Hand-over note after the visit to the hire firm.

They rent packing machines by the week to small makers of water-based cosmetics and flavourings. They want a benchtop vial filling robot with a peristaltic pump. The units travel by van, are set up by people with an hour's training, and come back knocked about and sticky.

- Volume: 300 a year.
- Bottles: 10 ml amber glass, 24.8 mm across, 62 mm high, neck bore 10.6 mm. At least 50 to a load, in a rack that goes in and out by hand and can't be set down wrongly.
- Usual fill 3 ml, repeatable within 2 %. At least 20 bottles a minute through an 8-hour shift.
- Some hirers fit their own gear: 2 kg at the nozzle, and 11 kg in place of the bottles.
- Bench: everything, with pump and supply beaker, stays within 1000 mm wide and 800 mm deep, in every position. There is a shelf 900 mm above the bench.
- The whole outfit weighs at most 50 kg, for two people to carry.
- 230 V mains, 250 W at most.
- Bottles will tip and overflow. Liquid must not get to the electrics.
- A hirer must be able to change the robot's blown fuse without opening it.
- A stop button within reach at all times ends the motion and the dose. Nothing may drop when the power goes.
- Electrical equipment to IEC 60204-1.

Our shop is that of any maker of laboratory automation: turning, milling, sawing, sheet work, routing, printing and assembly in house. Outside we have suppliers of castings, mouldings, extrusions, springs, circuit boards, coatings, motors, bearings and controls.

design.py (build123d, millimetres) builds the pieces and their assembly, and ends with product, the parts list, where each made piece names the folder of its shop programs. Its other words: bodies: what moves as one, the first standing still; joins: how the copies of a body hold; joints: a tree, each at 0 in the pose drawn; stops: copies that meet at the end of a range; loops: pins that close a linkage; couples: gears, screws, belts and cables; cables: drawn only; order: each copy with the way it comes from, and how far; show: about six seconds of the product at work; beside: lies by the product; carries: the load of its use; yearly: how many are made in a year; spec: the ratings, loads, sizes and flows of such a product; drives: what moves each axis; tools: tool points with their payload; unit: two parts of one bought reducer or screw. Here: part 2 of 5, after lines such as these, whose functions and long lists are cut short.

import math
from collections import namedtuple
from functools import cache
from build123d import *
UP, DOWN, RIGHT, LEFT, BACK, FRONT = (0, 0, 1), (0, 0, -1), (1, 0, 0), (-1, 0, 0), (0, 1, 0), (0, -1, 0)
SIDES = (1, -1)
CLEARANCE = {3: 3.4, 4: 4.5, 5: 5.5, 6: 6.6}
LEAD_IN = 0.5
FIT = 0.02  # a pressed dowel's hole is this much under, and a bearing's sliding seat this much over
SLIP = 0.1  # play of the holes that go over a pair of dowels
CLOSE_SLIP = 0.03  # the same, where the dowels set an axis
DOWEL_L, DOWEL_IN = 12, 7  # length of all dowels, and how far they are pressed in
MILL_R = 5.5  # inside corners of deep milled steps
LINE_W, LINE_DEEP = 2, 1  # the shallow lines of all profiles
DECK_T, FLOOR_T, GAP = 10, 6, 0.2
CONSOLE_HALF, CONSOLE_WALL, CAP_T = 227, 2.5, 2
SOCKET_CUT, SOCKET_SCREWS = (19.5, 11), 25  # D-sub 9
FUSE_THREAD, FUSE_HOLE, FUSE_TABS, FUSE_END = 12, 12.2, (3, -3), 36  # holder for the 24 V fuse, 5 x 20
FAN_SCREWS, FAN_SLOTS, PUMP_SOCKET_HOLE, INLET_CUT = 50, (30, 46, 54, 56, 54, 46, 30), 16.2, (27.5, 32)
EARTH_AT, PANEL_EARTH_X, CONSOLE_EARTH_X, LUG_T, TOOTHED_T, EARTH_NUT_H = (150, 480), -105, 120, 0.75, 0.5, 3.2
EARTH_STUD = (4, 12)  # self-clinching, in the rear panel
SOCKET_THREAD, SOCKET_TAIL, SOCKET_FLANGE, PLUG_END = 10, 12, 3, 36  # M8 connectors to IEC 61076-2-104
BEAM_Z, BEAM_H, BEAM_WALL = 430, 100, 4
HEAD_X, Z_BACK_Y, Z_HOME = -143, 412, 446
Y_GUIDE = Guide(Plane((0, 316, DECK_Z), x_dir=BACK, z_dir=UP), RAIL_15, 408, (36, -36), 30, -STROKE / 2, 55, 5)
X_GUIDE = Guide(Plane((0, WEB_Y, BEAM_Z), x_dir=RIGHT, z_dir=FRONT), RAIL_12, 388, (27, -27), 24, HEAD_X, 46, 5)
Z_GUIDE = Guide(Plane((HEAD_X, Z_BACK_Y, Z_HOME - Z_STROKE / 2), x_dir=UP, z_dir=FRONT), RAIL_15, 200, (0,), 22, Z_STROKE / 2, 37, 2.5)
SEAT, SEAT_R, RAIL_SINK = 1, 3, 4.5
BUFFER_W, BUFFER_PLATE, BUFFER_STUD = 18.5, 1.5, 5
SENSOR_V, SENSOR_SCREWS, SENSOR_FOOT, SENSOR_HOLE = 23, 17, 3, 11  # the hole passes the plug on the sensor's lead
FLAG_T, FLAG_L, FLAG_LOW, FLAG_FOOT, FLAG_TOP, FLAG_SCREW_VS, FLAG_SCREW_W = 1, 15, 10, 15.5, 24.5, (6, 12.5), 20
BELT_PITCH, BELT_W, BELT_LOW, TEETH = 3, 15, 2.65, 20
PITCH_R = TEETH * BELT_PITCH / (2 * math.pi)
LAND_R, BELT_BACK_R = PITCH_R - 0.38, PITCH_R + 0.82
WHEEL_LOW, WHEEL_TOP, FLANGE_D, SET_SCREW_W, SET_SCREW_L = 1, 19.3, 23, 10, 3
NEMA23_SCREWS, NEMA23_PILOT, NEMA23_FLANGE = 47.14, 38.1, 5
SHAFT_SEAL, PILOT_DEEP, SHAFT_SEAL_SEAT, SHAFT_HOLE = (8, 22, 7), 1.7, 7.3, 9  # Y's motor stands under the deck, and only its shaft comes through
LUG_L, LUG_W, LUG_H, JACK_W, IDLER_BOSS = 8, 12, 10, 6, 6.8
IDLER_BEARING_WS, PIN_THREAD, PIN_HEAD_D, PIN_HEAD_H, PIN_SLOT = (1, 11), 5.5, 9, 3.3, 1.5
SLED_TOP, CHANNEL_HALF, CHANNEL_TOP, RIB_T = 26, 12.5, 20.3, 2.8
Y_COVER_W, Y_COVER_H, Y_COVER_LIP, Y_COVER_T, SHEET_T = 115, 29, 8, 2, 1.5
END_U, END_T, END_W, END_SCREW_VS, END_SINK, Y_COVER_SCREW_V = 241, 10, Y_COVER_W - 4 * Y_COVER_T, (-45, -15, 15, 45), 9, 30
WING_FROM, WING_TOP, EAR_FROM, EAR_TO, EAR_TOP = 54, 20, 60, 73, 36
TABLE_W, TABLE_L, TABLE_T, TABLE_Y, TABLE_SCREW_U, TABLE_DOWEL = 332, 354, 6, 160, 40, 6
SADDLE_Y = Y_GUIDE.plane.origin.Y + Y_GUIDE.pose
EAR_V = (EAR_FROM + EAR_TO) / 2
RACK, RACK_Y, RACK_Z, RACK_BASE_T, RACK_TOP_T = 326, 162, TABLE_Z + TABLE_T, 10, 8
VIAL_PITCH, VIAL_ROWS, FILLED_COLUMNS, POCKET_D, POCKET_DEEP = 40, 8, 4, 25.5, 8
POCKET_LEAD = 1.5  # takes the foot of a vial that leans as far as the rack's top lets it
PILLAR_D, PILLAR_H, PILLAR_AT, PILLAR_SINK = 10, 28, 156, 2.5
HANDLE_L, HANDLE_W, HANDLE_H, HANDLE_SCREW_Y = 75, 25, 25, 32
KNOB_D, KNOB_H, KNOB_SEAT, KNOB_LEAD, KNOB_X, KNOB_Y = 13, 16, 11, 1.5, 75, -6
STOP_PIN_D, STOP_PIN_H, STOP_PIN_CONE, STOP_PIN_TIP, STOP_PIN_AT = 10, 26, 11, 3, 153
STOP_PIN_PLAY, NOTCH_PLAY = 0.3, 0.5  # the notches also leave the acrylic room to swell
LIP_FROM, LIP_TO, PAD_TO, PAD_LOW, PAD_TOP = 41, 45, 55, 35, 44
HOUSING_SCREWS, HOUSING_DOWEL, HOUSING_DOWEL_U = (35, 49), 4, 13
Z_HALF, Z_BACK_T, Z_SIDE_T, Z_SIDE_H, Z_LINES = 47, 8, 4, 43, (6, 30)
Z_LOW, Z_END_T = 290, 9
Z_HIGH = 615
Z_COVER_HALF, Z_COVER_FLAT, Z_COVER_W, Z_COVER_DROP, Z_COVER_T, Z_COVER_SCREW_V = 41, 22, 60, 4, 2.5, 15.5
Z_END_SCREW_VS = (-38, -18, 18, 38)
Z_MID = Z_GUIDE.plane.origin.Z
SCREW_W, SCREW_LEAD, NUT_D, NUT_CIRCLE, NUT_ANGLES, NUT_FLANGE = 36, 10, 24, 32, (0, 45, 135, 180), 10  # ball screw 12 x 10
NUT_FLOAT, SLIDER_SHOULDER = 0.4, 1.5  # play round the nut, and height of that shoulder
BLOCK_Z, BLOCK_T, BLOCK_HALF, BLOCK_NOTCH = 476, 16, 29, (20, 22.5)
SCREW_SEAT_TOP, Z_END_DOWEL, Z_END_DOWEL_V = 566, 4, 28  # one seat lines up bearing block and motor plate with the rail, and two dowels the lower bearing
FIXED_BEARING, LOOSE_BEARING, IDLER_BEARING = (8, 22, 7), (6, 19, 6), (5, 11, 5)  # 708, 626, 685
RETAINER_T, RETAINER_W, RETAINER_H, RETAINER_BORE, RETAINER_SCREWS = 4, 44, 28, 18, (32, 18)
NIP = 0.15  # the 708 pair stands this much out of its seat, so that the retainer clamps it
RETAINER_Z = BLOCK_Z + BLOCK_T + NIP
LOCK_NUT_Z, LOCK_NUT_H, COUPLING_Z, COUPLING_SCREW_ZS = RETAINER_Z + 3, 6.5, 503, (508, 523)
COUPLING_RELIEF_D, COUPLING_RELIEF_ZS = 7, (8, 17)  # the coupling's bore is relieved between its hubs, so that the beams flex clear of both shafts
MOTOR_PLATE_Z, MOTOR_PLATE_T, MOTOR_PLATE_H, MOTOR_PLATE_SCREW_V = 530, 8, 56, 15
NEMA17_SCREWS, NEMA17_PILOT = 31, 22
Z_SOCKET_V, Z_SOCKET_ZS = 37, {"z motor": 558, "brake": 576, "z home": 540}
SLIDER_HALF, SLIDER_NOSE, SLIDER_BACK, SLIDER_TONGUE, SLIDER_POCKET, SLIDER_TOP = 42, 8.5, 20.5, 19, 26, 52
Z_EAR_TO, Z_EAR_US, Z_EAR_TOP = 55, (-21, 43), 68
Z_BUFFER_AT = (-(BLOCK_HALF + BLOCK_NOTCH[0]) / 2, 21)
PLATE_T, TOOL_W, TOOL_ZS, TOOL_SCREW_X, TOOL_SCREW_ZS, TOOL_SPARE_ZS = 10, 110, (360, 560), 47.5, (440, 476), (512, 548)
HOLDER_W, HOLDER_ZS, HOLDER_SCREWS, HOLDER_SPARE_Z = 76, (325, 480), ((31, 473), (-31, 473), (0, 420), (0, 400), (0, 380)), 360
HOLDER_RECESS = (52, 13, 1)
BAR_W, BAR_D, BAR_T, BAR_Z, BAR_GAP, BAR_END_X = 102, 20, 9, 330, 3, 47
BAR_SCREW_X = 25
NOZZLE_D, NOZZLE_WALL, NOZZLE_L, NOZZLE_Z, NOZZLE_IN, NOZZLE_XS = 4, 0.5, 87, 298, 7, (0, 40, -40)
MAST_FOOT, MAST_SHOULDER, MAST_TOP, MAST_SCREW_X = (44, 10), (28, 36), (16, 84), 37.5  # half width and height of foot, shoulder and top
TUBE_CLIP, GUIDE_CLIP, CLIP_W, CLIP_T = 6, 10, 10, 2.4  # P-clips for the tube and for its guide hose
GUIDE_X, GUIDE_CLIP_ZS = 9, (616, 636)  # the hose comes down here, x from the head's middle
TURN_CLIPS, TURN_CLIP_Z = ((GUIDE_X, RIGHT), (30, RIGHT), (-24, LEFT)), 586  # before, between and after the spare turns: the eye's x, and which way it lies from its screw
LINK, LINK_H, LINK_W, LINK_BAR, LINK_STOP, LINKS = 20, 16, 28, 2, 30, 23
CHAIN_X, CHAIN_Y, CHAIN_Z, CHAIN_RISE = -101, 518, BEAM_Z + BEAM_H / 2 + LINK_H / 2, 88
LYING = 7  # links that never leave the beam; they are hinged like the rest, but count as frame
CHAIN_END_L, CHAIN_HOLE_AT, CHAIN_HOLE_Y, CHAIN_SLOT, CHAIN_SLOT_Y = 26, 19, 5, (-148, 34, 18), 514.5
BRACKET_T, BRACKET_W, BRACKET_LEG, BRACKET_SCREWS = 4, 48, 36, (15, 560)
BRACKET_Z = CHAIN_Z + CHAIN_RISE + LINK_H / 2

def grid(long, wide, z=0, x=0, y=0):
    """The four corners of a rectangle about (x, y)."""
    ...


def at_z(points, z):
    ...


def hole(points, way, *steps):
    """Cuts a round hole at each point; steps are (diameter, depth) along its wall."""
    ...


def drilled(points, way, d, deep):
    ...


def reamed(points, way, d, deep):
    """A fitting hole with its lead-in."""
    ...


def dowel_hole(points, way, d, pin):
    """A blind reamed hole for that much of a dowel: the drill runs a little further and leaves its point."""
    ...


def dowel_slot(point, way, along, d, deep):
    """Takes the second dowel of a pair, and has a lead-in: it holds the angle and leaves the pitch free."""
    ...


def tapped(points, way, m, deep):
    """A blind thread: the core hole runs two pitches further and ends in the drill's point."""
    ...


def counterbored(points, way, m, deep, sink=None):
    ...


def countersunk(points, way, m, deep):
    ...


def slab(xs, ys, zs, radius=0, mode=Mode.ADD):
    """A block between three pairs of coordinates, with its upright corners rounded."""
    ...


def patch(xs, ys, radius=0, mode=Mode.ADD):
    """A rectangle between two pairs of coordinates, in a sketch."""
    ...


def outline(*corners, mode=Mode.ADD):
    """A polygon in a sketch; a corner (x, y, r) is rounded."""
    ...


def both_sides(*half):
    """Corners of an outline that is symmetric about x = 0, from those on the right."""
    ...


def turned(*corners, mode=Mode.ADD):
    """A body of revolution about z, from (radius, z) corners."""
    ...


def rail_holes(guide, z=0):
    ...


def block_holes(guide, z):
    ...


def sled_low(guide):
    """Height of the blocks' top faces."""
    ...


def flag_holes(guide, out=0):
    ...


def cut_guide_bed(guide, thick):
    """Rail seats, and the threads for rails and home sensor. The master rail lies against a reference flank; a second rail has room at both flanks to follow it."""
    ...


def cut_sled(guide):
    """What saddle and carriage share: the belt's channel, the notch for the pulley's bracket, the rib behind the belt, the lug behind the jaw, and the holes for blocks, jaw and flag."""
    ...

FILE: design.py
def make_home_flag():
    """The blade lies along -x, the foot against the sled's end."""
    t, long = FLAG_T, FLAG_SCREW_VS[1] + 4
    with BuildPart() as flag:
        with BuildSketch(Plane.XY.offset(FLAG_FOOT)):
            outline((-FLAG_L, -t / 2), (0, -t / 2, 2 * t), (0, long), (-t, long), (-t, t / 2, t), (-FLAG_L, t / 2))
        extrude(amount=FLAG_TOP - FLAG_FOOT)
        slab((-FLAG_L, -3 * t), (-t / 2, t / 2), (FLAG_LOW, FLAG_FOOT))
        drilled([(0, v, FLAG_SCREW_W) for v in FLAG_SCREW_VS], LEFT, CLEARANCE[3], t)
    return flag.part


TABLE_SCREWS, TABLE_DOWELS = grid(2 * TABLE_SCREW_U, 2 * EAR_V), [(0, s * EAR_V, 0) for s in SIDES]


def make_saddle():
    """Rides on the four Y blocks; its wings reach out under the cover's lips and up to the table."""
    with BuildPart() as saddle:
        with BuildSketch(Plane.YZ):
            outline(*both_sides((EAR_TO, sled_low(Y_GUIDE)), (EAR_TO, EAR_TOP), (EAR_FROM, EAR_TOP), (EAR_FROM, WING_TOP), (WING_FROM, WING_TOP), (WING_FROM, SLED_TOP)))
        extrude(amount=Y_GUIDE.half, both=True)
        cut_sled(Y_GUIDE)
        tapped(at_z(TABLE_SCREWS, EAR_TOP), DOWN, 5, 12)
        reamed(at_z(TABLE_DOWELS, EAR_TOP), DOWN, TABLE_DOWEL - FIT, EAR_TOP - sled_low(Y_GUIDE))
    return saddle.part


HOUSING_HOLES = grid(2 * HOUSING_SCREWS[0], 2 * HOUSING_SCREWS[1])
HOUSING_DOWELS = [(s * HOUSING_DOWEL_U, s * (HOUSING_SCREWS[1] + 1), 0) for s in SIDES]


def make_carriage():
    """Rides on the four X blocks; its lips pass over and under the beam's cover."""
    with BuildPart() as carriage:
        with BuildSketch(Plane.YZ):
            outline(*both_sides((LIP_TO, sled_low(X_GUIDE)), (LIP_TO, PAD_LOW), (PAD_TO, PAD_LOW), (PAD_TO, PAD_TOP), (LIP_FROM, PAD_TOP), (LIP_FROM, SLED_TOP)))
        extrude(amount=X_GUIDE.half, both=True)
        cut_sled(X_GUIDE)
        drilled(at_z(HOUSING_HOLES, PAD_TOP), DOWN, 5, PAD_TOP - PAD_LOW)
        reamed(at_z(HOUSING_DOWELS, PAD_TOP), DOWN, HOUSING_DOWEL - FIT, PAD_TOP - PAD_LOW)
    return carriage.part


Y_BUFFER_AT = (END_T / 2, Y_GUIDE.lanes[1], BUFFER_W)


def make_end_block():
    """Carries one end of the Y cover and a buffer; the front one also takes the belt's jack screw."""
    tall = Y_COVER_H - Y_COVER_T
    with BuildPart() as block:
        slab((-END_T / 2, END_T / 2), (-END_W / 2, END_W / 2), (0, tall))
        counterbored([(0, v, tall) for v in END_SCREW_VS], DOWN, 4, tall, END_SINK)
        tapped([(0, s * Y_COVER_SCREW_V, tall) for s in SIDES], DOWN, 3, 6)
        counterbored([(-END_T / 2, 0, JACK_W)], RIGHT, 4, END_T)
        tapped([Y_BUFFER_AT], LEFT, 4, BUFFER_STUD + 1)
    return block.part


Y_COVER_HOLES = grid(2 * END_U, 2 * Y_COVER_SCREW_V, Y_COVER_H)


def make_y_cover():
    half, t, low = Y_COVER_W / 2, Y_COVER_T, Y_COVER_H - Y_COVER_LIP
    with BuildPart() as cover:
        with BuildSketch(Plane.YZ):
            outline(*both_sides((half, Y_COVER_H, 2 * t), (half, low), (half - t, low), (half - t, Y_COVER_H - t, t)))
        extrude(amount=END_U + END_T / 2, both=True)
        drilled(Y_COVER_HOLES, DOWN, CLEARANCE[3], t)
    return cover.part


# ---------------------------------------------------------------- table and rack

KNOBS = [(s * KNOB_X, KNOB_Y, RACK_Z) for s in SIDES]
POCKETS = [((i - (VIAL_ROWS - 1) / 2) * VIAL_PITCH, (j - (VIAL_ROWS - 1) / 2) * VIAL_PITCH, 0) for i in range(VIAL_ROWS) for j in range(VIAL_ROWS)]
PILLARS = grid(2 * PILLAR_AT, 2 * PILLAR_AT)
STOP_PIN = (0, RACK_Y + STOP_PIN_AT, RACK_Z)
HANDLE_HOLES = [(0, s * HANDLE_SCREW_Y, RACK_BASE_T / 2) for s in SIDES]


def make_table():
    with BuildPart() as table:
        slab((-TABLE_W / 2, TABLE_W / 2), (-TABLE_L / 2, TABLE_L / 2), (0, TABLE_T), 2)
        countersunk([(v, SADDLE_Y - TABLE_Y + u, TABLE_T) for u, v, _ in TABLE_SCREWS], DOWN, 5, TABLE_T)
        drilled([(v, SADDLE_Y - TABLE_Y + u, TABLE_T) for u, v, _ in TABLE_DOWELS], DOWN, TABLE_DOWEL + SLIP, TABLE_T)
        drilled([(x, y - TABLE_Y, TABLE_T) for x, y, _ in KNOBS], DOWN, 4, TABLE_T)
        countersunk([(0, STOP_PIN[1] - TABLE_Y, 0)], UP, 4, TABLE_T)
    return table.part


def make_rack_base():
    """It seats either way round."""
    pin = STOP_PIN_D + STOP_PIN_PLAY
    with BuildPart() as base:
        with BuildSketch():
            RectangleRounded(RACK, RACK, 2)
            with Locations(*grid(2 * KNOB_X, 2 * (RACK_Y - KNOB_Y))):
                Circle(KNOB_D / 2 + NOTCH_PLAY, mode=Mode.SUBTRACT)  # notches for the knobs
        extrude(amount=RACK_BASE_T)
        hole(at_z(POCKETS, RACK_BASE_T), DOWN, (POCKET_D + 2 * POCKET_LEAD, 0), (POCKET_D, POCKET_LEAD), (POCKET_D, POCKET_DEEP))
        hole([(0, s * STOP_PIN_AT, 0) for s in SIDES], UP, (pin + 2 * POCKET_LEAD, 0), (pin, POCKET_LEAD), (pin, RACK_BASE_T))
        counterbored(PILLARS, UP, 4, RACK_BASE_T, PILLAR_SINK)
        for s in SIDES:
            tapped([(s * RACK / 2, y, z) for _, y, z in HANDLE_HOLES], (-s, 0, 0), 3, 9.5)
    return base.part


def make_rack_top():
    with BuildPart() as top:
        slab((-RACK / 2, RACK / 2), (-RACK / 2, RACK / 2), (0, RACK_TOP_T), 2)
        reamed(at_z(POCKETS, RACK_TOP_T), DOWN, POCKET_D, RACK_TOP_T)
        drilled(PILLARS, UP, CLEARANCE[4], RACK_TOP_T)
    return top.part


def make_rack_pillar():
    r, c = PILLAR_D / 2, LEAD_IN
    with BuildPart() as pillar:
        turned((0, 0), (r - c, 0), (r, c), (r, PILLAR_H - c), (r - c, PILLAR_H), (0, PILLAR_H))
        tapped([(0, 0, 0)], UP, 4, 9.5)
        tapped([(0, 0, PILLAR_H)], DOWN, 4, 9.5)
    return pillar.part


def make_rack_handle():
    t = SHEET_T
    with BuildPart() as handle:
        with BuildSketch(Plane.XZ):
            outline((0, LEAD_IN), (t, LEAD_IN), (t, HANDLE_H - t, t), (HANDLE_W, HANDLE_H - t), (HANDLE_W, HANDLE_H), (0, HANDLE_H, 2 * t))
        extrude(amount=HANDLE_L / 2, both=True)
        fillet(handle.edges().filter_by(Axis.Z).group_by(Axis.X)[-1], 3)
        drilled(HANDLE_HOLES, RIGHT, CLEARANCE[3], t)
    return handle.part


def make_knob():
    r = KNOB_D / 2
    with BuildPart() as knob:
        turned((0, 0), (r, 0), (r, KNOB_H - KNOB_LEAD), (r - KNOB_LEAD, KNOB_H), (0, KNOB_H))  # the chamfer leads the rack in
        counterbored([(0, 0, KNOB_H)], DOWN, 4, KNOB_H, KNOB_H - KNOB_SEAT)
    return knob.part


def make_rack_stop():
    """Stands higher than the knobs. Its cone draws in a rack that is set down up to 5 aside."""
    r = STOP_PIN_D / 2
    with BuildPart() as stop:
        turned((0, 0), (r, 0), (r, STOP_PIN_H - STOP_PIN_CONE), (STOP_PIN_TIP / 2, STOP_PIN_H), (0, STOP_PIN_H))
        tapped([(0, 0, 0)], UP, 4, 11.5)
    return stop.part


# ---------------------------------------------------------------- Z unit

def z_housing_section():
    inner = Z_HALF - Z_SIDE_T
    with BuildSketch() as section:
        outline(*both_sides((Z_HALF, -Z_BACK_T, 1), (Z_HALF, Z_SIDE_H, 1), (inner, Z_SIDE_H, 0.5), (inner, 0, 1)))
        with Locations(*[(s * Z_HALF, w) for s in SIDES for w in Z_LINES]):
            Rectangle(2 * LINE_DEEP, LINE_W, mode=Mode.SUBTRACT)
    return section.sketch


BLOCK_SCREWS = [(BLOCK_Z + BLOCK_T / 2 - Z_MID, s * Z_BUFFER_AT[0], -Z_BACK_T) for s in SIDES]
MOTOR_PLATE_SCREWS = [(MOTOR_PLATE_Z + MOTOR_PLATE_T / 2 - Z_MID, s * MOTOR_PLATE_SCREW_V, -Z_BACK_T) for s in SIDES]
BRACKET_HOLES = [(BRACKET_SCREWS[1] - Z_MID, s * BRACKET_SCREWS[0], -Z_BACK_T) for s in SIDES]
Z_END_HOLES = [(v, -Z_BACK_T / 2, 0) for v in Z_END_SCREW_VS]
Z_END_DOWELS = [(s * Z_END_DOWEL_V, -Z_BACK_T / 2, 0) for s in SIDES]
Z_END_SLOT_DEEP = DOWEL_L - DOWEL_IN + LEAD_IN
Z_SOCKET_HOLES = {key: (z - Z_MID, Z_SOCKET_V, -Z_BACK_T) for key, z in Z_SOCKET_ZS.items()}


def on_carriage(points, w):
    """Points of the X carriage, in the frame of the Z axis."""
    return [(BEAM_Z + v - Z_MID, -u, w) for u, v, _ in points]


def make_z_housing():
    """In the frame of the Z axis."""
    with BuildPart() as housing:
        with BuildSketch(Plane.YZ.offset(Z_LOW - Z_MID)):
            add(z_housing_section())
        extrude(amount=Z_HIGH - Z_LOW)
        cut_guide_bed(Z_GUIDE, Z_BACK_T)
        slab((BLOCK_Z - SEAT_R - Z_MID, SCREW_SEAT_TOP - Z_MID), (-BLOCK_HALF, BLOCK_HALF + GAP), (-SEAT, 0), SEAT_R, Mode.SUBTRACT)
        counterbored(on_carriage(HOUSING_HOLES, 0), DOWN, 5, Z_BACK_T)
        drilled(on_carriage(HOUSING_DOWELS, 0), DOWN, HOUSING_DOWEL + SLIP, Z_BACK_T)
        counterbored(BLOCK_SCREWS + MOTOR_PLATE_SCREWS, UP, 4, Z_BACK_T)
        drilled(BRACKET_HOLES, UP, 4, Z_BACK_T)
        drilled(Z_SOCKET_HOLES.values(), UP, SOCKET_THREAD, Z_BACK_T)
        for z, way in ((Z_LOW, RIGHT), (Z_HIGH, LEFT)):
            tapped([(z - Z_MID, v, w) for v, w, _ in Z_END_HOLES], way, 4, 8.5)
        dowel_hole([(Z_LOW - Z_MID, v, w) for v, w, _ in Z_END_DOWELS], RIGHT, Z_END_DOWEL - FIT, DOWEL_IN)
    return housing.part


def crown(inset):
    """Right half of the Z cover's outer line, or of one inside it."""
    return (Z_COVER_HALF, Z_COVER_W - Z_COVER_DROP - inset), (Z_COVER_FLAT, Z_COVER_W - inset)


def z_cover_section():
    (edge, ridge), (inner_edge, inner_ridge) = crown(0), crown(Z_COVER_T)
    with BuildSketch() as section:
        outline(*both_sides(inner_ridge, (*inner_edge, 0.5), (*edge, 1), (*ridge, 30)))
    return section.sketch


Z_COVER_HOLES = [(z - Z_MID, s * Z_COVER_SCREW_V, Z_COVER_W) for z in (Z_LOW - Z_END_T / 2, Z_HIGH + Z_END_T / 2) for s in SIDES]


def make_z_cover():
    with BuildPart() as cover:
        with BuildSketch(Plane.YZ.offset(Z_LOW - Z_END_T - Z_MID)):
            add(z_cover_section())
        extrude(amount=Z_HIGH - Z_LOW + 2 * Z_END_T)
        drilled(Z_COVER_HOLES, DOWN, CLEARANCE[3], Z_COVER_T)
    return cover.part


def make_z_end_plate():
    """One piece for both ends: below it holds the 626 bearing and a buffer."""
    edge, ridge = crown(Z_COVER_T)
    with BuildPart() as plate:
        with BuildSketch():
            outline(*both_sides((Z_HALF, -Z_BACK_T, 1), (Z_HALF, Z_SIDE_H, 1), (*edge, 1), ridge))
        extrude(amount=Z_END_T)
        drilled(Z_END_HOLES, UP, CLEARANCE[4], Z_END_T)
        first, second = at_z(Z_END_DOWELS, Z_END_T)
        dowel_hole([first], DOWN, Z_END_DOWEL + CLOSE_SLIP, DOWEL_L - DOWEL_IN)
        dowel_slot(second, DOWN, RIGHT, Z_END_DOWEL, Z_END_SLOT_DEEP)
        tapped([(*Z_BUFFER_AT, Z_END_T)], DOWN, 4, BUFFER_STUD + 0.5)
        _, d, deep = LOOSE_BEARING
        hole([(0, SCREW_W, Z_END_T)], DOWN, (d + 2 * LEAD_IN, 0), (d - FIT / 2, LEAD_IN), (d - FIT / 2, deep), (d - 4, deep), (d - 4, deep + 1))
        tapped([(s * Z_COVER_SCREW_V, ridge[1], Z_END_T / 2) for s in SIDES], FRONT, 3, 6.5)
    return plate.part


NUT_HOLES = [(NUT_CIRCLE / 2 * math.cos(math.radians(a)), NUT_CIRCLE / 2 * math.sin(math.radians(a)), 0) for a in NUT_ANGLES]
TOOL_SCREWS = [(z - Z_HOME, s * TOOL_SCREW_X, Z_EAR_TOP) for z in TOOL_SCREW_ZS for s in SIDES]


def make_z_slider():
    """On the two Z blocks, and on the ball nut's flange, whose screws are reached from below; only its ears, which pass beside the cover, show."""
    tail, low, wing = -Z_GUIDE.half, sled_low(Z_GUIDE), Z_SIDE_H + 1
    with BuildPart() as slider:
        with BuildSketch(Plane.XY.offset(low)):
            outline((tail, 0), (tail, SLIDER_HALF), (SLIDER_NOSE, SLIDER_HALF), (SLIDER_NOSE, SLIDER_TONGUE, MILL_R), (-tail, SLIDER_TONGUE, 2), (-tail, 0))
        extrude(amount=SLIDER_BACK - low)
        slab((tail, SLIDER_NOSE), (0, SLIDER_HALF), (SLIDER_BACK, wing))
        with BuildSketch(Plane.XY.offset(wing)):
            outline((tail, 0), (tail, SLIDER_HALF), (Z_EAR_US[0], SLIDER_HALF, MILL_R), (Z_EAR_US[0], Z_EAR_TO), (Z_EAR_US[1], Z_EAR_TO), (Z_EAR_US[1], SLIDER_HALF),
                    (SLIDER_NOSE, SLIDER_HALF, MILL_R), (SLIDER_NOSE, 0))
        extrude(amount=SLIDER_TOP - wing)
        slab(Z_EAR_US, (SLIDER_HALF, Z_EAR_TO), (SLIDER_TOP, Z_EAR_TOP))
        mirror(about=Plane.XZ)
        slab((2 * tail, -SLIDER_NOSE), (-SLIDER_POCKET, SLIDER_POCKET), (SLIDER_BACK, SLIDER_TOP), MILL_R, Mode.SUBTRACT)
        slab((tail, -tail - 2), (-SLIDER_TONGUE, -Z_GUIDE.rail.block_w / 2), (low - SLIDER_SHOULDER, low))  # lies against the blocks' reference sides
        reamed([(-SLIDER_NOSE, 0, SCREW_W)], RIGHT, NUT_D + 2 * NUT_FLOAT, 2 * SLIDER_NOSE)
        tapped([(-SLIDER_NOSE, v, SCREW_W + w) for v, w, _ in NUT_HOLES], RIGHT, 4, 11.5)
        counterbored(block_holes(Z_GUIDE, SLIDER_BACK), DOWN, 3, SLIDER_BACK - low, SLIDER_BACK - low - Z_GUIDE.grip)
        tapped(TOOL_SCREWS, DOWN, 5, 13)
        tapped(flag_holes(Z_GUIDE), RIGHT, 3, 6)
    return slider.part


RETAINER_HOLES = grid(*RETAINER_SCREWS)


def make_bearing_block():
    """Straddles the rail and holds the screw's two 708 bearings."""
    _, d, wide = FIXED_BEARING
    with BuildPart() as block:
        with BuildSketch():
            outline(*both_sides((*BLOCK_NOTCH, 3.5), (BLOCK_NOTCH[0], -SEAT), (BLOCK_HALF, -SEAT), (BLOCK_HALF, SLIDER_TOP, 6)))
        extrude(amount=BLOCK_T)
        hole([(0, SCREW_W, BLOCK_T)], DOWN, (d + 2 * LEAD_IN, 0), (d + FIT, LEAD_IN), (d + FIT, 2 * wide - NIP), (RETAINER_BORE, 2 * wide - NIP), (RETAINER_BORE, BLOCK_T))
        tapped([(v, SCREW_W + w, BLOCK_T) for v, w, _ in RETAINER_HOLES], DOWN, 3, 7)
        tapped([(v, -SEAT, BLOCK_T / 2) for _, v, _ in BLOCK_SCREWS], BACK, 4, 14.5)
        tapped([(*Z_BUFFER_AT, 0)], UP, 4, BUFFER_STUD + 1)
    return block.part


def make_retainer():
    """Clamps the outer rings of the 708 pair."""
    with BuildPart() as retainer:
        slab((-RETAINER_W / 2, RETAINER_W / 2), (-RETAINER_H / 2, RETAINER_H / 2), (0, RETAINER_T), 3)
        drilled([(0, 0, 0)], UP, RETAINER_BORE, RETAINER_T)
        countersunk(at_z(RETAINER_HOLES, RETAINER_T), DOWN, 3, RETAINER_T)
    return retainer.part


def make_motor_plate():
    """NEMA 17 face."""
    with BuildPart() as plate:
        with BuildSketch():
            outline(*both_sides((BLOCK_HALF, -SEAT), (BLOCK_HALF, MOTOR_PLATE_H - 4, 3), (NEMA17_SCREWS / 2 + 4, MOTOR_PLATE_H, 3)))
        extrude(amount=MOTOR_PLATE_T)
        reamed([(0, SCREW_W, MOTOR_PLATE_T)], DOWN, NEMA17_PILOT + 0.1, MOTOR_PLATE_T)
        drilled(grid(NEMA17_SCREWS, NEMA17_SCREWS, y=SCREW_W), UP, CLEARANCE[3], MOTOR_PLATE_T)
        tapped([(v, -SEAT, MOTOR_PLATE_T / 2) for _, v, _ in MOTOR_PLATE_SCREWS], BACK, 4, 14.5)
    return plate.part


BRACKET_REACH = CHAIN_Y - Z_BACK_Y - Z_BACK_T
CHAIN_END_HOLES = [(0, BRACKET_REACH + s * CHAIN_HOLE_Y, BRACKET_T) for s in SIDES]


def make_chain_bracket():
    """From the Z housing's back to over the chain, whose moving end it carries."""
    t, long = BRACKET_T, BRACKET_REACH + LINK_W / 2
    with BuildPart() as bracket:
        with BuildSketch(Plane.YZ):
            outline((0, -BRACKET_LEG), (t, -BRACKET_LEG), (t, 0, t), (long, 0), (long, t), (0, t, 2 * t))
        extrude(amount=BRACKET_W / 2, both=True)
        fillet(bracket.edges().filter_by(Axis.Z).group_by(Axis.Y)[-1], 3)
        drilled([(s * BRACKET_SCREWS[0], 0, BRACKET_SCREWS[1] - BRACKET_Z) for s in SIDES], BACK, CLEARANCE[4], t)
        drilled(CHAIN_END_HOLES, DOWN, 3, t)
    return bracket.part


# ---------------------------------------------------------------- tool plate and nozzle holder; y is the height

def clip_eye(bore):
    """How far a P-clip's eye lies beside its screw and over its seat."""
    return bore / 2 + 8, (bore + CLIP_T) / 2


def clip_seat(bore, x, z, side):
    """The place of a clip on the tube holder, with its eye at x and z: as for the plate, y is the height."""
    return Plane((x - side[0] * clip_eye(bore)[0], z - TOOL_ZS[1], PLATE_T), x_dir=(0, -side[0], 0), z_dir=UP).location


TURN_SEATS = [clip_seat(TUBE_CLIP, x, TURN_CLIP_Z, side) for x, side in TURN_CLIPS]
GUIDE_SEATS = [clip_seat(GUIDE_CLIP, GUIDE_X, z, RIGHT) for z in GUIDE_CLIP_ZS]
MAST_HOLES = [(s * MAST_SCREW_X, MAST_FOOT[1], PLATE_T / 2) for s in SIDES]


def make_tube_holder():
    """Carries the end of the guide hose and the tube's two spare turns on the head, so that no weight and no move pulls at the nozzle."""
    with BuildPart() as holder:
        with BuildSketch():
            outline(*both_sides((MAST_FOOT[0], 0), (*MAST_FOOT, 1), (MAST_SHOULDER[0], MAST_FOOT[1], MILL_R), (*MAST_SHOULDER, MILL_R), (*MAST_TOP, MILL_R)))
        extrude(amount=PLATE_T)
        drilled([seat.position for seat in TURN_SEATS + GUIDE_SEATS], DOWN, 4, PLATE_T)
        drilled(MAST_HOLES, FRONT, CLEARANCE[4], MAST_FOOT[1])
    return holder.part


def make_tool_plate():
    low = TOOL_ZS[0]
    with BuildPart() as plate:
        slab((-TOOL_W / 2, TOOL_W / 2), (0, TOOL_ZS[1] - low), (0, PLATE_T), 1)
        counterbored([(s * TOOL_SCREW_X, z - low, PLATE_T) for s in SIDES for z in TOOL_SCREW_ZS + TOOL_SPARE_ZS], DOWN, 5, PLATE_T)
        drilled([(x, z - low, PLATE_T) for x, z in HOLDER_SCREWS], DOWN, 4, PLATE_T)
        tapped([(x, TOOL_ZS[1] - low, w) for x, _, w in MAST_HOLES], FRONT, 4, 7)
    return plate.part

def make_nozzle_plate():
    low, (wide, tall, deep) = HOLDER_ZS[0], HOLDER_RECESS
    top = HOLDER_SCREWS[0][1] + 4 - low
    with BuildPart() as plate:
        slab((-HOLDER_W / 2, HOLDER_W / 2), (0, HOLDER_ZS[1] - low), (0, PLATE_T), 1)
        slab((-wide / 2, wide / 2), (top - tall, top), (PLATE_T - deep, PLATE_T), 3.5, Mode.SUBTRACT)
        counterbored([(x, z - low, PLATE_T) for x, z in (*HOLDER_SCREWS, (0, HOLDER_SPARE_Z))], DOWN, 4, PLATE_T)
        drilled([(s * BAR_SCREW_X, BAR_Z + BAR_T / 2 - low, PLATE_T) for s in SIDES], DOWN, CLEARANCE[4], PLATE_T)
    return plate.part


BAR_ENDS = [(s * BAR_END_X, BAR_D / 2, 0) for s in SIDES]


def nozzle_bar():
    """What both bars share: three nozzle guides, of which the middle one is used."""
    slab((-BAR_W / 2, BAR_W / 2), (0, BAR_D), (0, BAR_T), 1)
    reamed([(x, NOZZLE_IN, BAR_T) for x in NOZZLE_XS], DOWN, NOZZLE_D + 0.1, BAR_T)


def make_guide_bar():
    with BuildPart() as bar:
        nozzle_bar()
        drilled(BAR_ENDS, UP, CLEARANCE[4], BAR_T)
        tapped([(s * BAR_SCREW_X, BAR_D, BAR_T / 2) for s in SIDES], FRONT, 4, 11.5)
    return bar.part


def make_clamp_bar():
    with BuildPart() as bar:
        nozzle_bar()
        drilled(BAR_ENDS, UP, 4, BAR_T)
        drilled([(x, 0, BAR_T / 2) for x in NOZZLE_XS], BACK, 3, NOZZLE_IN)
    return bar.part


def make_nozzle():
    with BuildPart() as nozzle:
        with BuildSketch():
            Circle(NOZZLE_D / 2)
            Circle(NOZZLE_D / 2 - NOZZLE_WALL, mode=Mode.SUBTRACT)
        extrude(amount=NOZZLE_L)
    return nozzle.part


# ---------------------------------------------------------------- bought fasteners

HEADS = {"ISO4762": {3: (5.5, 3, 2.5), 4: (7, 4, 3), 5: (8.5, 5, 4), 6: (10, 6, 5)},  # across, high, key
         "ISO7380": {3: (5.7, 1.65, 2), 4: (7.6, 2.2, 2.5)},
         "ISO10642": {3: (6.72, 1.86, 2), 4: (8.96, 2.48, 2.5), 5: (11.2, 3.1, 3)},
         "ISO4026": {4: (4, 2.4, 2)}}


def hexagon(flats, zs, mode=Mode.ADD):
    with BuildSketch(Plane.XY.offset(zs[0])) as plan:
        RegularPolygon(flats / 2, 6, major_radius=False)
    extrude(plan.sketch, amount=zs[1] - zs[0], mode=mode)


def rod(d, zs, x=0, y=0, mode=Mode.ADD):
    with Locations((x, y, sum(zs) / 2)):
        Cylinder(d / 2, abs(zs[1] - zs[0]), mode=mode)


@cache
def make_screw(code):
    standard, size = code.split()
    m, long = (int(n) for n in size[1:].split("x"))
    across, high, key = HEADS[standard][m]
    r, tip = m / 2, 0.1 * m
    head = {"ISO4762": [(r, 0), (across / 2, 0), (across / 2, high - tip), (across / 2 - tip, high), (0, high)],
            "ISO7380": [(r, 0), (across / 2, 0), (across / 2, 0.2 * high), (0.4 * across, 0.65 * high), (0.25 * across, high), (0, high)],
            "ISO10642": [(r, -high), (across / 2, 0), (0, 0)],
            "ISO4026": [(r, 0), (0, 0)]}[standard]
    with BuildPart() as screw:
        turned((0, -long), (r - tip, -long), (r, tip - long), *head)
        hexagon(key, (head[-1][1] - 0.65 * high, head[-1][1]), Mode.SUBTRACT)
    return screw.part


def make_fan_screw():
    with BuildPart() as screw:
        turned((0, -9.5), (0.5, -9.5), (2.4, -5.7), (2.4, 0), (4.55, 0), (4.55, 2.3), (3.05, 4), (0, 4))
        for xs, ys in (((-2.4, 2.4), (-0.5, 0.5)), ((-0.5, 0.5), (-2.4, 2.4))):
            slab(xs, ys, (2, 4), 0, Mode.SUBTRACT)
    return screw.part


def make_pin(d):
    """ISO 2338 dowel."""
    c = 0.1 * d
    with BuildPart() as pin:
        turned((0, 0), (d / 2 - c, 0), (d / 2, c), (d / 2, DOWEL_L - c), (d / 2 - c, DOWEL_L), (0, DOWEL_L))
    return pin.part


@cache
def make_sleeve(bore, d, long):
    """Spacers, washers and bearing rings."""
    with BuildPart() as sleeve:
        turned((bore / 2, 0), (d / 2, 0), (d / 2, long), (bore / 2, long))
    return sleeve.part


def make_inner_ring(bearing):
    bore, d, wide = bearing
    return make_sleeve(bore, bore + 0.32 * (d - bore), wide)


def make_outer_ring(bearing):
    bore, d, wide = bearing
    return make_sleeve(bore + 0.32 * (d - bore) + 0.4, d, wide)


def make_nut(bore, flats, zs):
    with BuildPart() as nut:
        hexagon(flats, zs)
        rod(bore, zs, mode=Mode.SUBTRACT)
    return nut.part


def make_standoff(tall, stud, flats):
    with BuildPart() as standoff:
        hexagon(flats, (0, tall))
        rod(3, (-stud, 0))
        rod(3, (0.25 * tall, tall), mode=Mode.SUBTRACT)
    return standoff.part


def make_slot_nut():
    with BuildPart() as nut:
        with BuildSketch(Plane.YZ.offset(-6)):
            outline(*both_sides((3.5, -5), (5.3, -3.2), (5.3, 0), (2.95, 0), (2.95, 0.9)))
        extrude(amount=17)
        with Locations((8.9, 0, -4.7)):
            Sphere(1.5)  # sprung ball
        rod(6, (-6, 1), mode=Mode.SUBTRACT)
    return nut.part


def make_plug():
    with BuildPart() as plug:
        turned((0, 0), (4.9, 0), (4.9, -9.5), (5.45, -9.5), (6.32, -3.8), (5.95, -3), (5.95, 0), (7.75, 0), (7.75, 1.2), (0, 1.5))
        for xs, ys in (((-7, 7), (-0.75, 0.75)), ((-0.75, 0.75), (-7, 7))):
            slab(xs, ys, (-10, -0.8), 0, Mode.SUBTRACT)
    return plug.part


def make_foot():
    with BuildPart() as foot:
        turned((3.2, 0), (19, 0), (16, -20, 1.9), (6.5, -20), (6.5, -5.6), (3.2, -5.6))
    return foot.part


def make_buffer_stud(d, _):
    with BuildPart() as stud:
        turned((0, -BUFFER_STUD), (2, -BUFFER_STUD), (2, 0), (d / 2, 0), (d / 2, BUFFER_PLATE), (0, BUFFER_PLATE))
    return stud.part


def make_buffer(d, long):
    with BuildPart() as buffer:
        turned((0, BUFFER_PLATE), (d / 2, BUFFER_PLATE), (d / 2, long, 1), (0, long))
    return buffer.part


def make_earth_stud():
    """Its head is pressed flush into the sheet, whose far face lies on z = 0."""
    r, long = EARTH_STUD[0] / 2, EARTH_STUD[1]
    with BuildPart() as stud:
        turned((0, 0), (r, 0), (r, long - LEAD_IN), (r - LEAD_IN, long), (0, long))
    return stud.part


def make_earth_lug():
    with BuildPart() as lug:
        rod(8, (0, LUG_T))
        slab((0, 7), (-1.4, 1.4), (0, LUG_T))
        with Locations(Location((11.6, 0, 2.15), (0, 90, 0))):
            Cylinder(2.15, 10.8)
        rod(4.3, (0, 1), mode=Mode.SUBTRACT)
    return lug.part


@cache
def make_toothed_washer():
    with BuildPart() as washer:
        with BuildSketch():
            Circle(4)
            Circle(2.15, mode=Mode.SUBTRACT)
            with PolarLocations(4, 11):
                Rectangle(2, 0.5, mode=Mode.SUBTRACT)
        extrude(amount=TOOTHED_T)
    return washer.part


def make_bush(d, grip, long=None, slot=None):
    """Cable bushing for a hole, or a slot, of width d; two barbed fingers snap behind a wall of thickness grip."""
    long, r = long or grip + 3, d / 2

    def layer(grow, zs, mode=Mode.ADD):
        with BuildSketch(Plane.XY.offset(zs[0])) as plan:
            SlotOverall(slot + 2 * grow, d + 2 * grow) if slot else Circle(r + grow)
        extrude(plan.sketch, amount=zs[1] - zs[0], mode=mode)

    with BuildPart() as bush:
        layer(1.5, (0, 1.5))
        layer(-0.05, (-long, 0))
        with BuildSketch(Plane.YZ):
            outline(*both_sides((r - 0.4, -grip), (r + 0.4, -grip), (r - 0.4, -grip - 3)))
        extrude(amount=2, both=True)
        layer(-1.1, (-long, 1.5), Mode.SUBTRACT)
        for s in SIDES:
            slab((2 * s, 2.8 * s), (-d, d), (-long, 0), 0, Mode.SUBTRACT)
    return bush.part


def make_grommet():
    """A slit plug that shuts the deck's hole round the Y sensor's lead; it has its free size here."""
    r = SENSOR_HOLE / 2 + 0.5
    with BuildPart() as grommet:
        turned((1.5, -1.5), (r + 1.5, -1.5), (r + 1.5, 0), (r, 0), (r, DECK_T - 2), (r - 1, DECK_T - 1), (1.5, DECK_T - 1))
    return grommet.part


@cache
def make_clip(bore):
    """P-clip; its screw stands at the origin, and what it grips runs along x."""
    eye = clip_eye(bore)
    with BuildPart() as clip:
        with BuildSketch(Plane.YZ):
            with Locations(eye):
                Circle(eye[1])
            patch((-CLIP_W / 2, eye[0]), (0, CLIP_T))
            with Locations(eye):
                Circle(bore / 2, mode=Mode.SUBTRACT)
        extrude(amount=CLIP_W / 2, both=True)
        rod(4.4, (0, 3), mode=Mode.SUBTRACT)
    return clip.part


# ---------------------------------------------------------------- bought drive parts

def rail_section(rail, play):
    w, h = rail.width / 2 + play, rail.height
    with BuildSketch(Plane.YZ) as section:
        outline(*both_sides((w, -play), (w, 0.45 * h), (w - 1, 0.58 * h), (w - 1, 0.68 * h), (w, 0.8 * h), (w, h + play)))
    return section.sketch


def make_rail(guide):
    with BuildPart() as rail:
        extrude(rail_section(guide.rail, 0), amount=guide.length / 2, both=True)
        tall = guide.rail.height
        hole([(u, 0, tall) for u, v, _ in rail_holes(guide) if v == guide.lanes[0]], DOWN, (6, 0), (6, RAIL_SINK), (3.5, RAIL_SINK), (3.5, tall))
    return rail.part


@cache
def make_block(rail):
    with BuildPart() as block:
        slab((-rail.steel_l / 2, rail.steel_l / 2), (-rail.block_w / 2, rail.block_w / 2), (rail.gap, rail.top))
        slab((-rail.block_l / 2, rail.block_l / 2), (0.4 - rail.block_w / 2, rail.block_w / 2 - 0.4), (rail.gap, rail.top - 0.5))  # end caps and wipers
        extrude(rail_section(rail, 0.05), amount=rail.block_l, both=True, mode=Mode.SUBTRACT)
        drilled(grid(rail.along, rail.across, rail.top), DOWN, 3, rail.deep)
    return block.part


Stepper = namedtuple("Stepper", "side long screws pilot boss shaft reach flat front rear")
NEMA23 = Stepper(56.4, 56, NEMA23_SCREWS, NEMA23_PILOT, 1.6, 8, 35, (15, 25), NEMA23_FLANGE, 14)  # the shaft is round under the seal and in the pulley's bearing
NEMA17 = Stepper(42.3, 48, NEMA17_SCREWS, NEMA17_PILOT, 2, 5, 24, (9, 24), 8, 9)
BRAKE_L, MOTOR_LEAD = 26, (-12, 0, -NEMA23.long - 4.5)


def stepper_body(motor, zs, reliefs):
    half = motor.side / 2
    with BuildSketch(Plane.XY.offset(zs[0])) as plan:
        outline(*both_sides((half - 4, -half), (half, 4 - half), (half, half - 4), (half - 4, half)))
        if reliefs:  # room for the screws' heads
            with Locations(*grid(motor.screws + 10, motor.screws + 10)):
                RectangleRounded(19.6, 19.6, 4.8, mode=Mode.SUBTRACT)
    extrude(plan.sketch, amount=zs[1] - zs[0])


@cache
def make_motor_caps(motor):
    through = motor.side > 50
    with BuildPart() as caps:
        stepper_body(motor, (-motor.front, 0), False)
        stepper_body(motor, (-motor.long, motor.rear - motor.long), through)
        rod(motor.pilot, (0, motor.boss))
        rod(motor.shaft + 0.1, (1 - motor.front, motor.boss), mode=Mode.SUBTRACT)
        drilled(grid(motor.screws, motor.screws), DOWN, *((5.1, motor.front) if through else (3, 4.5)))
    return caps.part


@cache
def make_motor_stator(motor):
    with BuildPart() as stator:
        stepper_body(motor, (motor.rear - motor.long, -motor.front), motor.side > 50)
    return stator.part


@cache
def make_motor_shaft(motor):
    r = motor.shaft / 2
    with BuildPart() as shaft:
        turned((0, 1.1 - motor.front), (r, 1.1 - motor.front), (r, motor.reach - 0.4), (r - 0.4, motor.reach), (0, motor.reach))
        slab((-r, r), (r - 0.5, r), motor.flat, 0, Mode.SUBTRACT)
    return shaft.part


def make_shaft_seal():
    """Rotary shaft seal 8 x 22 x 7, form A; its lip faces the deck's top, and the room round its spring is packed with grease."""
    bore, d, wide = SHAFT_SEAL
    r, h = bore / 2, (d - bore) / 2
    ring = (0.93, 0), (1, 0.1), (1, 0.9), (0.93, 1), (0.76, 1), (0.72, 0.95), (0.72, 0.28)
    lip = (0.3, 0.28), (0.25, 0.42), (0.3, 0.56), (0.3, 0.76), (0.36, 0.8), (0.36, 0.88), (0.3, 0.95), (0.23, 0.95), (0, 0.72), (0.2, 0.28), (0.22, 0)
    with BuildPart() as seal:
        turned(*((r + a * h, b * wide) for a, b in ring + lip))
    return seal.part


def make_motor_plug():
    """The keyed four-pole header on the motor's rear cap, and the lead's latching plug in it, as one."""
    with BuildPart() as plug:
        slab((0, 10), (-9, 9), (-NEMA23.long, -NEMA23.long - 8.5), 0.5)
        slab((MOTOR_LEAD[0], 0), (-8, 8), (-NEMA23.long - 1, -NEMA23.long - 8), 0.5)
    return plug.part


def make_brake():
    with BuildPart() as brake:
        turned((0, -NEMA17.long), (20, -NEMA17.long), (20, -NEMA17.long - BRAKE_L, 2), (0, -NEMA17.long - BRAKE_L))
    return brake.part


def toothed_wheel():
    with BuildSketch(Plane.XY.offset(WHEEL_LOW)) as teeth:
        Circle(LAND_R - 0.02)
        with PolarLocations(LAND_R - 0.3, TEETH, 90):
            Circle(0.95, mode=Mode.SUBTRACT)
    extrude(teeth.sketch, amount=WHEEL_TOP - WHEEL_LOW)
    rod(FLANGE_D, (WHEEL_LOW, WHEEL_LOW + 1))
    rod(FLANGE_D, (WHEEL_TOP - 1, WHEEL_TOP))


SET_SCREWS = (((0, 3.5 + SET_SCREW_L, SET_SCREW_W), FRONT), ((4 + SET_SCREW_L, 0, SET_SCREW_W), LEFT))  # one on the shaft's flat, one square to it


def make_pulley():
    """It has no hub: the set screws lie under its teeth."""
    with BuildPart() as pulley:
        toothed_wheel()
        rod(NEMA23.shaft + FIT, (WHEEL_LOW, WHEEL_TOP), mode=Mode.SUBTRACT)
        for way in (BACK, RIGHT):
            drilled([(0, 0, SET_SCREW_W)], way, 4, FLANGE_D / 2)
    return pulley.part


def make_idler():
    _, d, wide = IDLER_BEARING
    with BuildPart() as idler:
        toothed_wheel()
        shoulder = WHEEL_TOP - IDLER_BEARING_WS[1], WHEEL_TOP - IDLER_BEARING_WS[0] - wide
        seat = d - FIT / 2
        hole([(0, 0, WHEEL_TOP)], DOWN, (seat, 0), (seat, shoulder[0]), (d - 1.4, shoulder[0]), (d - 1.4, shoulder[1]), (seat, shoulder[1]), (seat, WHEEL_TOP))
    return idler.part


def belt_length(drive):
    return round(2 * (drive.motor - drive.idler)) + TEETH * BELT_PITCH


def make_belt(drive):
    span = drive.motor - drive.idler

    def spot(s, r):
        """The point s along the pitch line, r from the pulleys' line of centres."""
        back, s = divmod(s % belt_length(drive), belt_length(drive) / 2)
        turn = max(s - span, 0) / PITCH_R
        x, y = min(s, span) - span / 2 + r * math.sin(turn), r * math.cos(turn)
        return Vector(-x, -y) if back else Vector(x, y)

    edges = []
    for s in range(0, belt_length(drive), BELT_PITCH):
        edges.append(Edge.make_three_point_arc(spot(s - 0.8, LAND_R), spot(s, LAND_R - 1.15), spot(s + 0.8, LAND_R)))
        edges.append(Edge.make_line(spot(s + 0.8, LAND_R), spot(s + BELT_PITCH - 0.8, LAND_R)))
    with BuildPart() as belt:
        with BuildSketch(Plane((drive.idler + span / 2, 0, BELT_LOW))):
            SlotCenterToCenter(span, 2 * BELT_BACK_R)
            add(Face(Wire(edges)), mode=Mode.SUBTRACT)
        extrude(amount=BELT_W)
    return belt.part


def make_sensor():
    """Slotted light barrier; its lead leaves by the groove in its foot."""
    with BuildPart() as sensor:
        slab((-12, 12), (-6, 6), (0, SENSOR_FOOT), 2)
        for s in SIDES:
            slab((-3, 3), (s * 2.5, s * 6), (0, 14.5))
        slab((-3, 3), (-6, 6), (0, 7))
        slab((-1.7, 1.7), (-1.7, 6), (0, 3.4), 0, Mode.SUBTRACT)
        drilled([(s * SENSOR_SCREWS / 2, 0, 0) for s in SIDES], UP, 3.2, SENSOR_FOOT)
    return sensor.part


JOURNAL_Z = RETAINER_Z - 2 * FIXED_BEARING[2]


def make_ball_screw():
    """Ends machined for the 626 below, and for the 708 pair, the M8 x 1 lock nut and the coupling above; z is the height."""
    foot, top = Z_LOW - LOOSE_BEARING[2], COUPLING_Z + 10
    with BuildPart() as screw:
        turned((0, foot), (2.5, foot), (2.99, foot + 0.5), (2.99, Z_LOW + 1), (6, Z_LOW + 1), (6, JOURNAL_Z), (3.99, JOURNAL_Z), (3.99, LOCK_NUT_Z - 2), (4, LOCK_NUT_Z - 2),
               (4, COUPLING_Z - 0.5), (3, COUPLING_Z - 0.5), (3, top - 0.5), (2.5, top), (0, top))
        slab((-3, 3), (2.5, 3), (COUPLING_Z + 1, top), 0, Mode.SUBTRACT)
    return screw.part


def make_ball_nut():
    with BuildPart() as nut:
        rod(40, (0, NUT_FLANGE))
        slab((-20, 20), (-15, 15), (0, NUT_FLANGE), 0, Mode.INTERSECT)
        rod(NUT_D, (-30, 0))
        rod(12.1, (-30, NUT_FLANGE), mode=Mode.SUBTRACT)
        drilled(NUT_HOLES + [(x, -y, 0) for x, y, _ in NUT_HOLES[1:3]], UP, CLEARANCE[4], NUT_FLANGE)
    return nut.part


def make_lock_nut():
    with BuildPart() as nut:
        turned((4, 0), (8, 0), (8, LOCK_NUT_H), (4, LOCK_NUT_H))
        slab((-7, 7), (-8, 8), (0, LOCK_NUT_H), 0, Mode.INTERSECT)  # spanner flats
        with BuildSketch(Plane((0, 8, LOCK_NUT_H / 2), z_dir=BACK)):
            RegularPolygon(0.75, 6, major_radius=False)  # the set screw's socket
        extrude(amount=-1.5, mode=Mode.SUBTRACT)
    return nut.part


def make_coupling():
    with BuildPart() as coupling:
        hole_steps = (6.02, 0), (6.02, 10.5), (5.02, 10.5), (5.02, 25)
        rod(19, (0, 25))
        hole([(0, 0, 0)], UP, *hole_steps)
        rod(COUPLING_RELIEF_D, COUPLING_RELIEF_ZS, mode=Mode.SUBTRACT)
        for k, z in enumerate((9.5, 11.5, 13.5, 15.5)):  # the beam cuts
            slab((-10, 10), (-4, 10) if k % 2 else (-10, 4), (z - 0.3, z + 0.3), 0, Mode.SUBTRACT)
        drilled([(0, 0, z - COUPLING_Z) for z in COUPLING_SCREW_ZS], BACK, 4, 10)
    return coupling.part


@cache
def make_link(tail=True, nose=True):
    """A chain link from its pins at the origin to its eyes; its square lower corners stop it straight, the slanted upper ones at the full bend.
    Without tail or nose it is an end piece."""
    h, w, cut = LINK_H / 2, LINK_W / 2, LINK_H / 2 * math.tan(math.radians(LINK_STOP / 2))
    start, end = 0 if tail else LINK - CHAIN_END_L, LINK if nose else CHAIN_END_L
    with BuildPart() as link:
        for outer in (False, True):
            with BuildSketch(Plane.XZ.offset(w - 2 if outer else w - 4)):
                outline((start, -h), (end, -h), (end, 0), (end - cut, h), (start + cut, h), (start, 0))
                for x, there, proud in ((0, tail, not outer), (LINK, nose, outer)):
                    if there:
                        with Locations((x, 0)):
                            Circle(5.5) if proud else Circle(5.6, mode=Mode.SUBTRACT)
                if outer and nose:
                    with Locations((LINK, 0)):
                        Circle(2.55, mode=Mode.SUBTRACT)
                if outer and tail:
                    Circle(2.5)
            extrude(amount=2)
        mirror(about=Plane.XZ)
        slab((start + 3 * tail, end - 3 * nose), (4 - w, w - 4), (-h, LINK_BAR - h))
        if tail and nose:
            slab((7, LINK - 7), (4 - w, w - 4), (h - LINK_BAR, h))
        else:
            drilled([(CHAIN_HOLE_AT if tail else LINK - CHAIN_HOLE_AT, s * CHAIN_HOLE_Y, -h) for s in SIDES], UP, CLEARANCE[3], LINK_BAR)
    return link.part


@cache
def link_headings(x):
    """Degrees that each link, and the moving end, has turned with the carriage moved by x: a straight, an even bend and a straight that ends at the bracket."""
    lying, bend = LYING, LINK_STOP
    for _ in range(60):
        headings = [min(max((k - lying) * bend, 0), 180) for k in range(1, LINKS + 1)]
        lying += (HEAD_X + x + CHAIN_HOLE_AT - CHAIN_X - sum(LINK * math.cos(math.radians(h)) for h in headings)) / (4 * LINK)
        bend *= math.sqrt(sum(LINK * math.sin(math.radians(h)) for h in headings) / CHAIN_RISE)
    return [*headings, 180]


def link_places():
    places, x, z = [], CHAIN_X, CHAIN_Z
    for heading in link_headings(0):
        places.append(Location((x, CHAIN_Y, z), (0, -heading, 0)))
        x, z = x + LINK * math.cos(math.radians(heading)), z + LINK * math.sin(math.radians(heading))
    return places


# ---------------------------------------------------------------- bought controls and electrics

BUTTON_TABS, LAMP_TABS, STOP_TABS = ((4.75, 0), (-4.75, 0)), ((0, 5.5), (0, -5.5)), grid(8.8, 13.3)


def make_button_body(*more_tabs):
    with BuildPart() as body:
        turned((0, -30), (8.5, -30), (8.5, -16), (9.5, -16), (9.5, 0), (11, 0), (11, 1.2), (10.2, 2), (7.35, 2), (7.35, -3.1), (0, -3.1))
        for x, y in (*BUTTON_TABS, (0, 0), *more_tabs):
            slab((x - 0.25, x + 0.25), (y - 1.4, y + 1.4), (-37, -30))
    return body.part


def make_button_cap(d=14.5):
    with BuildPart() as cap:
        turned((0, -3.1), (2, -3.1), (2, -0.5), (d / 2, -0.5), (d / 2, 2.3, 0.3), (0, 2.3))
    return cap.part


def make_stop_body():
    with BuildPart() as body:
        turned((0, -9.5), (8, -9.5), (8, 0), (10, 0), (10, 5, 1.2), (6.7, 5), (6.7, 0), (0, 0))
    return body.part


def make_stop_head():
    with BuildPart() as head:
        turned((0, 4.2), (6.6, 4.2), (6.6, 11), (14, 11, 1.5), (14, 23, 6), (0, 23))
        with BuildSketch(Plane.XY.offset(23)):
            for angle in (0, 120, 240):
                SlotArc(CenterArc((0, 0), 5.7, angle, 70), 1.1)
        extrude(amount=-0.7, mode=Mode.SUBTRACT)
    return head.part


def make_stop_contacts():
    with BuildPart() as contacts:
        slab((-10, 10), (-10, 10), (-15.5, -9.5), 2)
        for s in SIDES:
            slab((s * 0.15, s * 8.65), (-8.9, 8.9), (-28, -15.5))
        for x, y, _ in STOP_TABS:
            slab((x - 1.4, x + 1.4), (y - 0.25, y + 0.25), (-34, -28))
    return contacts.part


ROCKER_TABS, INLET_TABS = ((0, -5.5), (0, 5.5), (10, -5.5), (10, 5.5)), ((-7, 3), (7, 3), (0, 7))
RECEPTACLE_L = 22


def make_receptacle():
    """Fully insulated, for a tab 6.3 x 0.8, in whose hole it latches; it goes on along +z."""
    with BuildPart() as receptacle:
        slab((-2.5, 2.5), (-4.65, 4.65), (-14, 0), 1)
        slab((-2.5, 2.5), (-3.5, 3.5), (-RECEPTACLE_L, -14), 2)
        slab((-0.4, 0.4), (-3.15, 3.15), (-9, 0), 0, Mode.SUBTRACT)
    return receptacle.part


def make_rocker_housing():
    with BuildPart() as housing:
        slab((-15.5, 15.5), (-12.5, 12.5), (0, 2.2), 1)
        slab((-14.1, 14.1), (-10.85, 10.85), (-17, 0))
        with BuildSketch(Plane.XZ):
            outline(*both_sides((14.05, -CONSOLE_WALL), (14.85, -CONSOLE_WALL - 0.05), (14.05, -11)))  # snap wedges
        extrude(amount=4.8, both=True)
        slab((-11.1, 11.1), (-8.6, 8.6), (-5.6, 3), 0, Mode.SUBTRACT)
        for x, y in ROCKER_TABS:
            slab((x - 0.4, x + 0.4), (y - 3.15, y + 3.15), (-26, -17))
    return housing.part


def make_rocker():
    with BuildPart() as rocker:
        with BuildSketch(Plane.XZ):
            outline((-11, -5.6), (11, -5.6), (11, 2.5), (0, 2.5, 20), (-11, 5.8, 0.5))
        extrude(amount=8.5, both=True)
    return rocker.part


def d_shell(wide, tall, mode=Mode.ADD):
    lean = tall * math.tan(math.radians(10))
    outline(*both_sides((wide / 2 - lean, -tall / 2, 2), (wide / 2, tall / 2, 2)), mode=mode)


def make_socket_shell():
    with BuildPart() as shell:
        slab((-15.4, 15.4), (-6.25, 6.25), (0, 1), 1)
        slab((-9.6, 9.6), (-5.35, 5.35), (-4, 0), 2.5)
        with BuildSketch(Plane.XY.offset(1)):
            d_shell(17.4, 8.4)
        extrude(amount=5.5)
        with BuildSketch(Plane.XY.offset(-4)):
            d_shell(16.6, 7.6)
        extrude(amount=11, mode=Mode.SUBTRACT)
        drilled([(s * SOCKET_SCREWS / 2, 0, 0) for s in SIDES], UP, 3.1, 1)
    return shell.part


def make_socket_insert():
    with BuildPart() as insert:
        with BuildSketch(Plane.XY.offset(-8)):
            d_shell(16.6, 7.6)
        extrude(amount=14.6)
        drilled([(2.77 * (k - 4) / 2, 1.42 * (-1) ** k, 6.6) for k in range(9)], DOWN, 1.1, 5)
    return insert.part


def make_inlet():
    with BuildPart() as inlet:
        slab((-15.5, 15.5), (-18, 18), (0, 3), 2)
        slab((-13.55, 13.55), (-15.8, 15.8), (-24, 0), 2.3)
        with BuildSketch(Plane.XZ):
            outline(*both_sides((13.25, -1.55), (14.5, -1.55), (13.25, -8.5)))  # snaps
        extrude(amount=4, both=True)
        with BuildSketch(Plane.XY.offset(3)):
            outline(*both_sides((12.3, -3.3), (12.3, 8.3), (7.3, 13.3)))
        extrude(amount=-16.5, mode=Mode.SUBTRACT)
        for x, y in INLET_TABS:
            slab((x - 1, x + 1), (y - 2, y + 2), (-14, 1.5))
            slab((x - 0.4, x + 0.4), (y - 3.15, y + 3.15), (-32, -24))
        slab((-12, 12), (-14.2, -6.2), (2, 3), 0, Mode.SUBTRACT)  # fuse drawer
    return inlet.part


def make_fuse_holder():
    """Its flange lies on the panel, and its cap draws the fuse out from outside."""
    r, tail = FUSE_THREAD / 2, 7 - FUSE_END
    with BuildPart() as holder:
        turned((0, tail), (r - 1, tail), (r - 1, -10), (r, -10), (r, 0), (r + 1.5, 0), (r + 1.5, 3, 0.5), (r, 3), (r, 10, 1), (0, 10))
        slab((-r, r), (-0.6, 0.6), (8.5, 10), 0, Mode.SUBTRACT)
        for x in FUSE_TABS:
            slab((x - 0.25, x + 0.25), (-2.4, 2.4), (-FUSE_END, tail))
    return holder.part


def make_pump_socket():
    """GX16; the panel's back lies on its flange."""
    with BuildPart() as socket:
        turned((0, -7.5), (8, -7.5), (8, -2.5), (9.5, -2.5), (9.5, 0), (8, 0), (8, 11.5), (6.6, 11.5), (6.6, 1), (0, 1))
        for x, y, _ in grid(5.4, 5.4):
            rod(1.5, (-12, 9.5), x, y)
    return socket.part


def make_pump_plug():
    """Its coupling ring screws onto the socket."""
    with BuildPart() as plug:
        turned((0, 11.5), (8, 11.5), (8, 5), (9.25, 5), (9.25, 14), (7.5, 15), (7.5, 32), (4.5, 38), (0, 38))
    return plug.part


@cache
def make_lead_socket(poles):
    """M8 panel socket; its flange lies on z = 0, and its insert has a keyway."""
    face, floor = SOCKET_FLANGE, SOCKET_FLANGE - 7
    with BuildPart() as socket:
        rod(SOCKET_THREAD, (-SOCKET_TAIL, 0))
        hexagon(12, (0, face))
        rod(8, (floor, face), mode=Mode.SUBTRACT)
        rod(5.4, (floor, face - 0.5))
        slab((-0.5, 0.5), (2.2, 3), (floor, face), 0, Mode.SUBTRACT)
        with PolarLocations(1.75, poles, 45), Locations((0, 0, -SOCKET_TAIL - 1.5)):
            Cylinder(0.7, 3)  # solder cups
    return socket.part


@cache
def make_lead_plug():
    """M8 plug, moulded on its lead, in the socket's frame."""
    nose = SOCKET_FLANGE - 6.5
    with BuildPart() as plug:
        turned((2.8, nose), (4, nose), (4, SOCKET_FLANGE), (5, SOCKET_FLANGE), (5, PLUG_END - 10), (3.5, PLUG_END), (0, PLUG_END), (0, SOCKET_FLANGE), (2.8, SOCKET_FLANGE))
        slab((-0.4, 0.4), (2.3, 3), (nose, SOCKET_FLANGE))  # key
    return plug.part


def make_fan_frame():
    with BuildPart() as frame:
        for zs in ((0, 4), (21, 25)):
            slab((-30, 30), (-30, 30), zs, 4.2)
        rod(59.6, (0, 25))
        rod(57, (0, 25), mode=Mode.SUBTRACT)
        rod(31, (0, 3))
        with PolarLocations(21.8, 3, -90), Locations((0, 0, 1.5)):
            Box(14.4, 3.8, 3)
        drilled(grid(FAN_SCREWS, FAN_SCREWS), UP, 4.3, 25)
    return frame.part
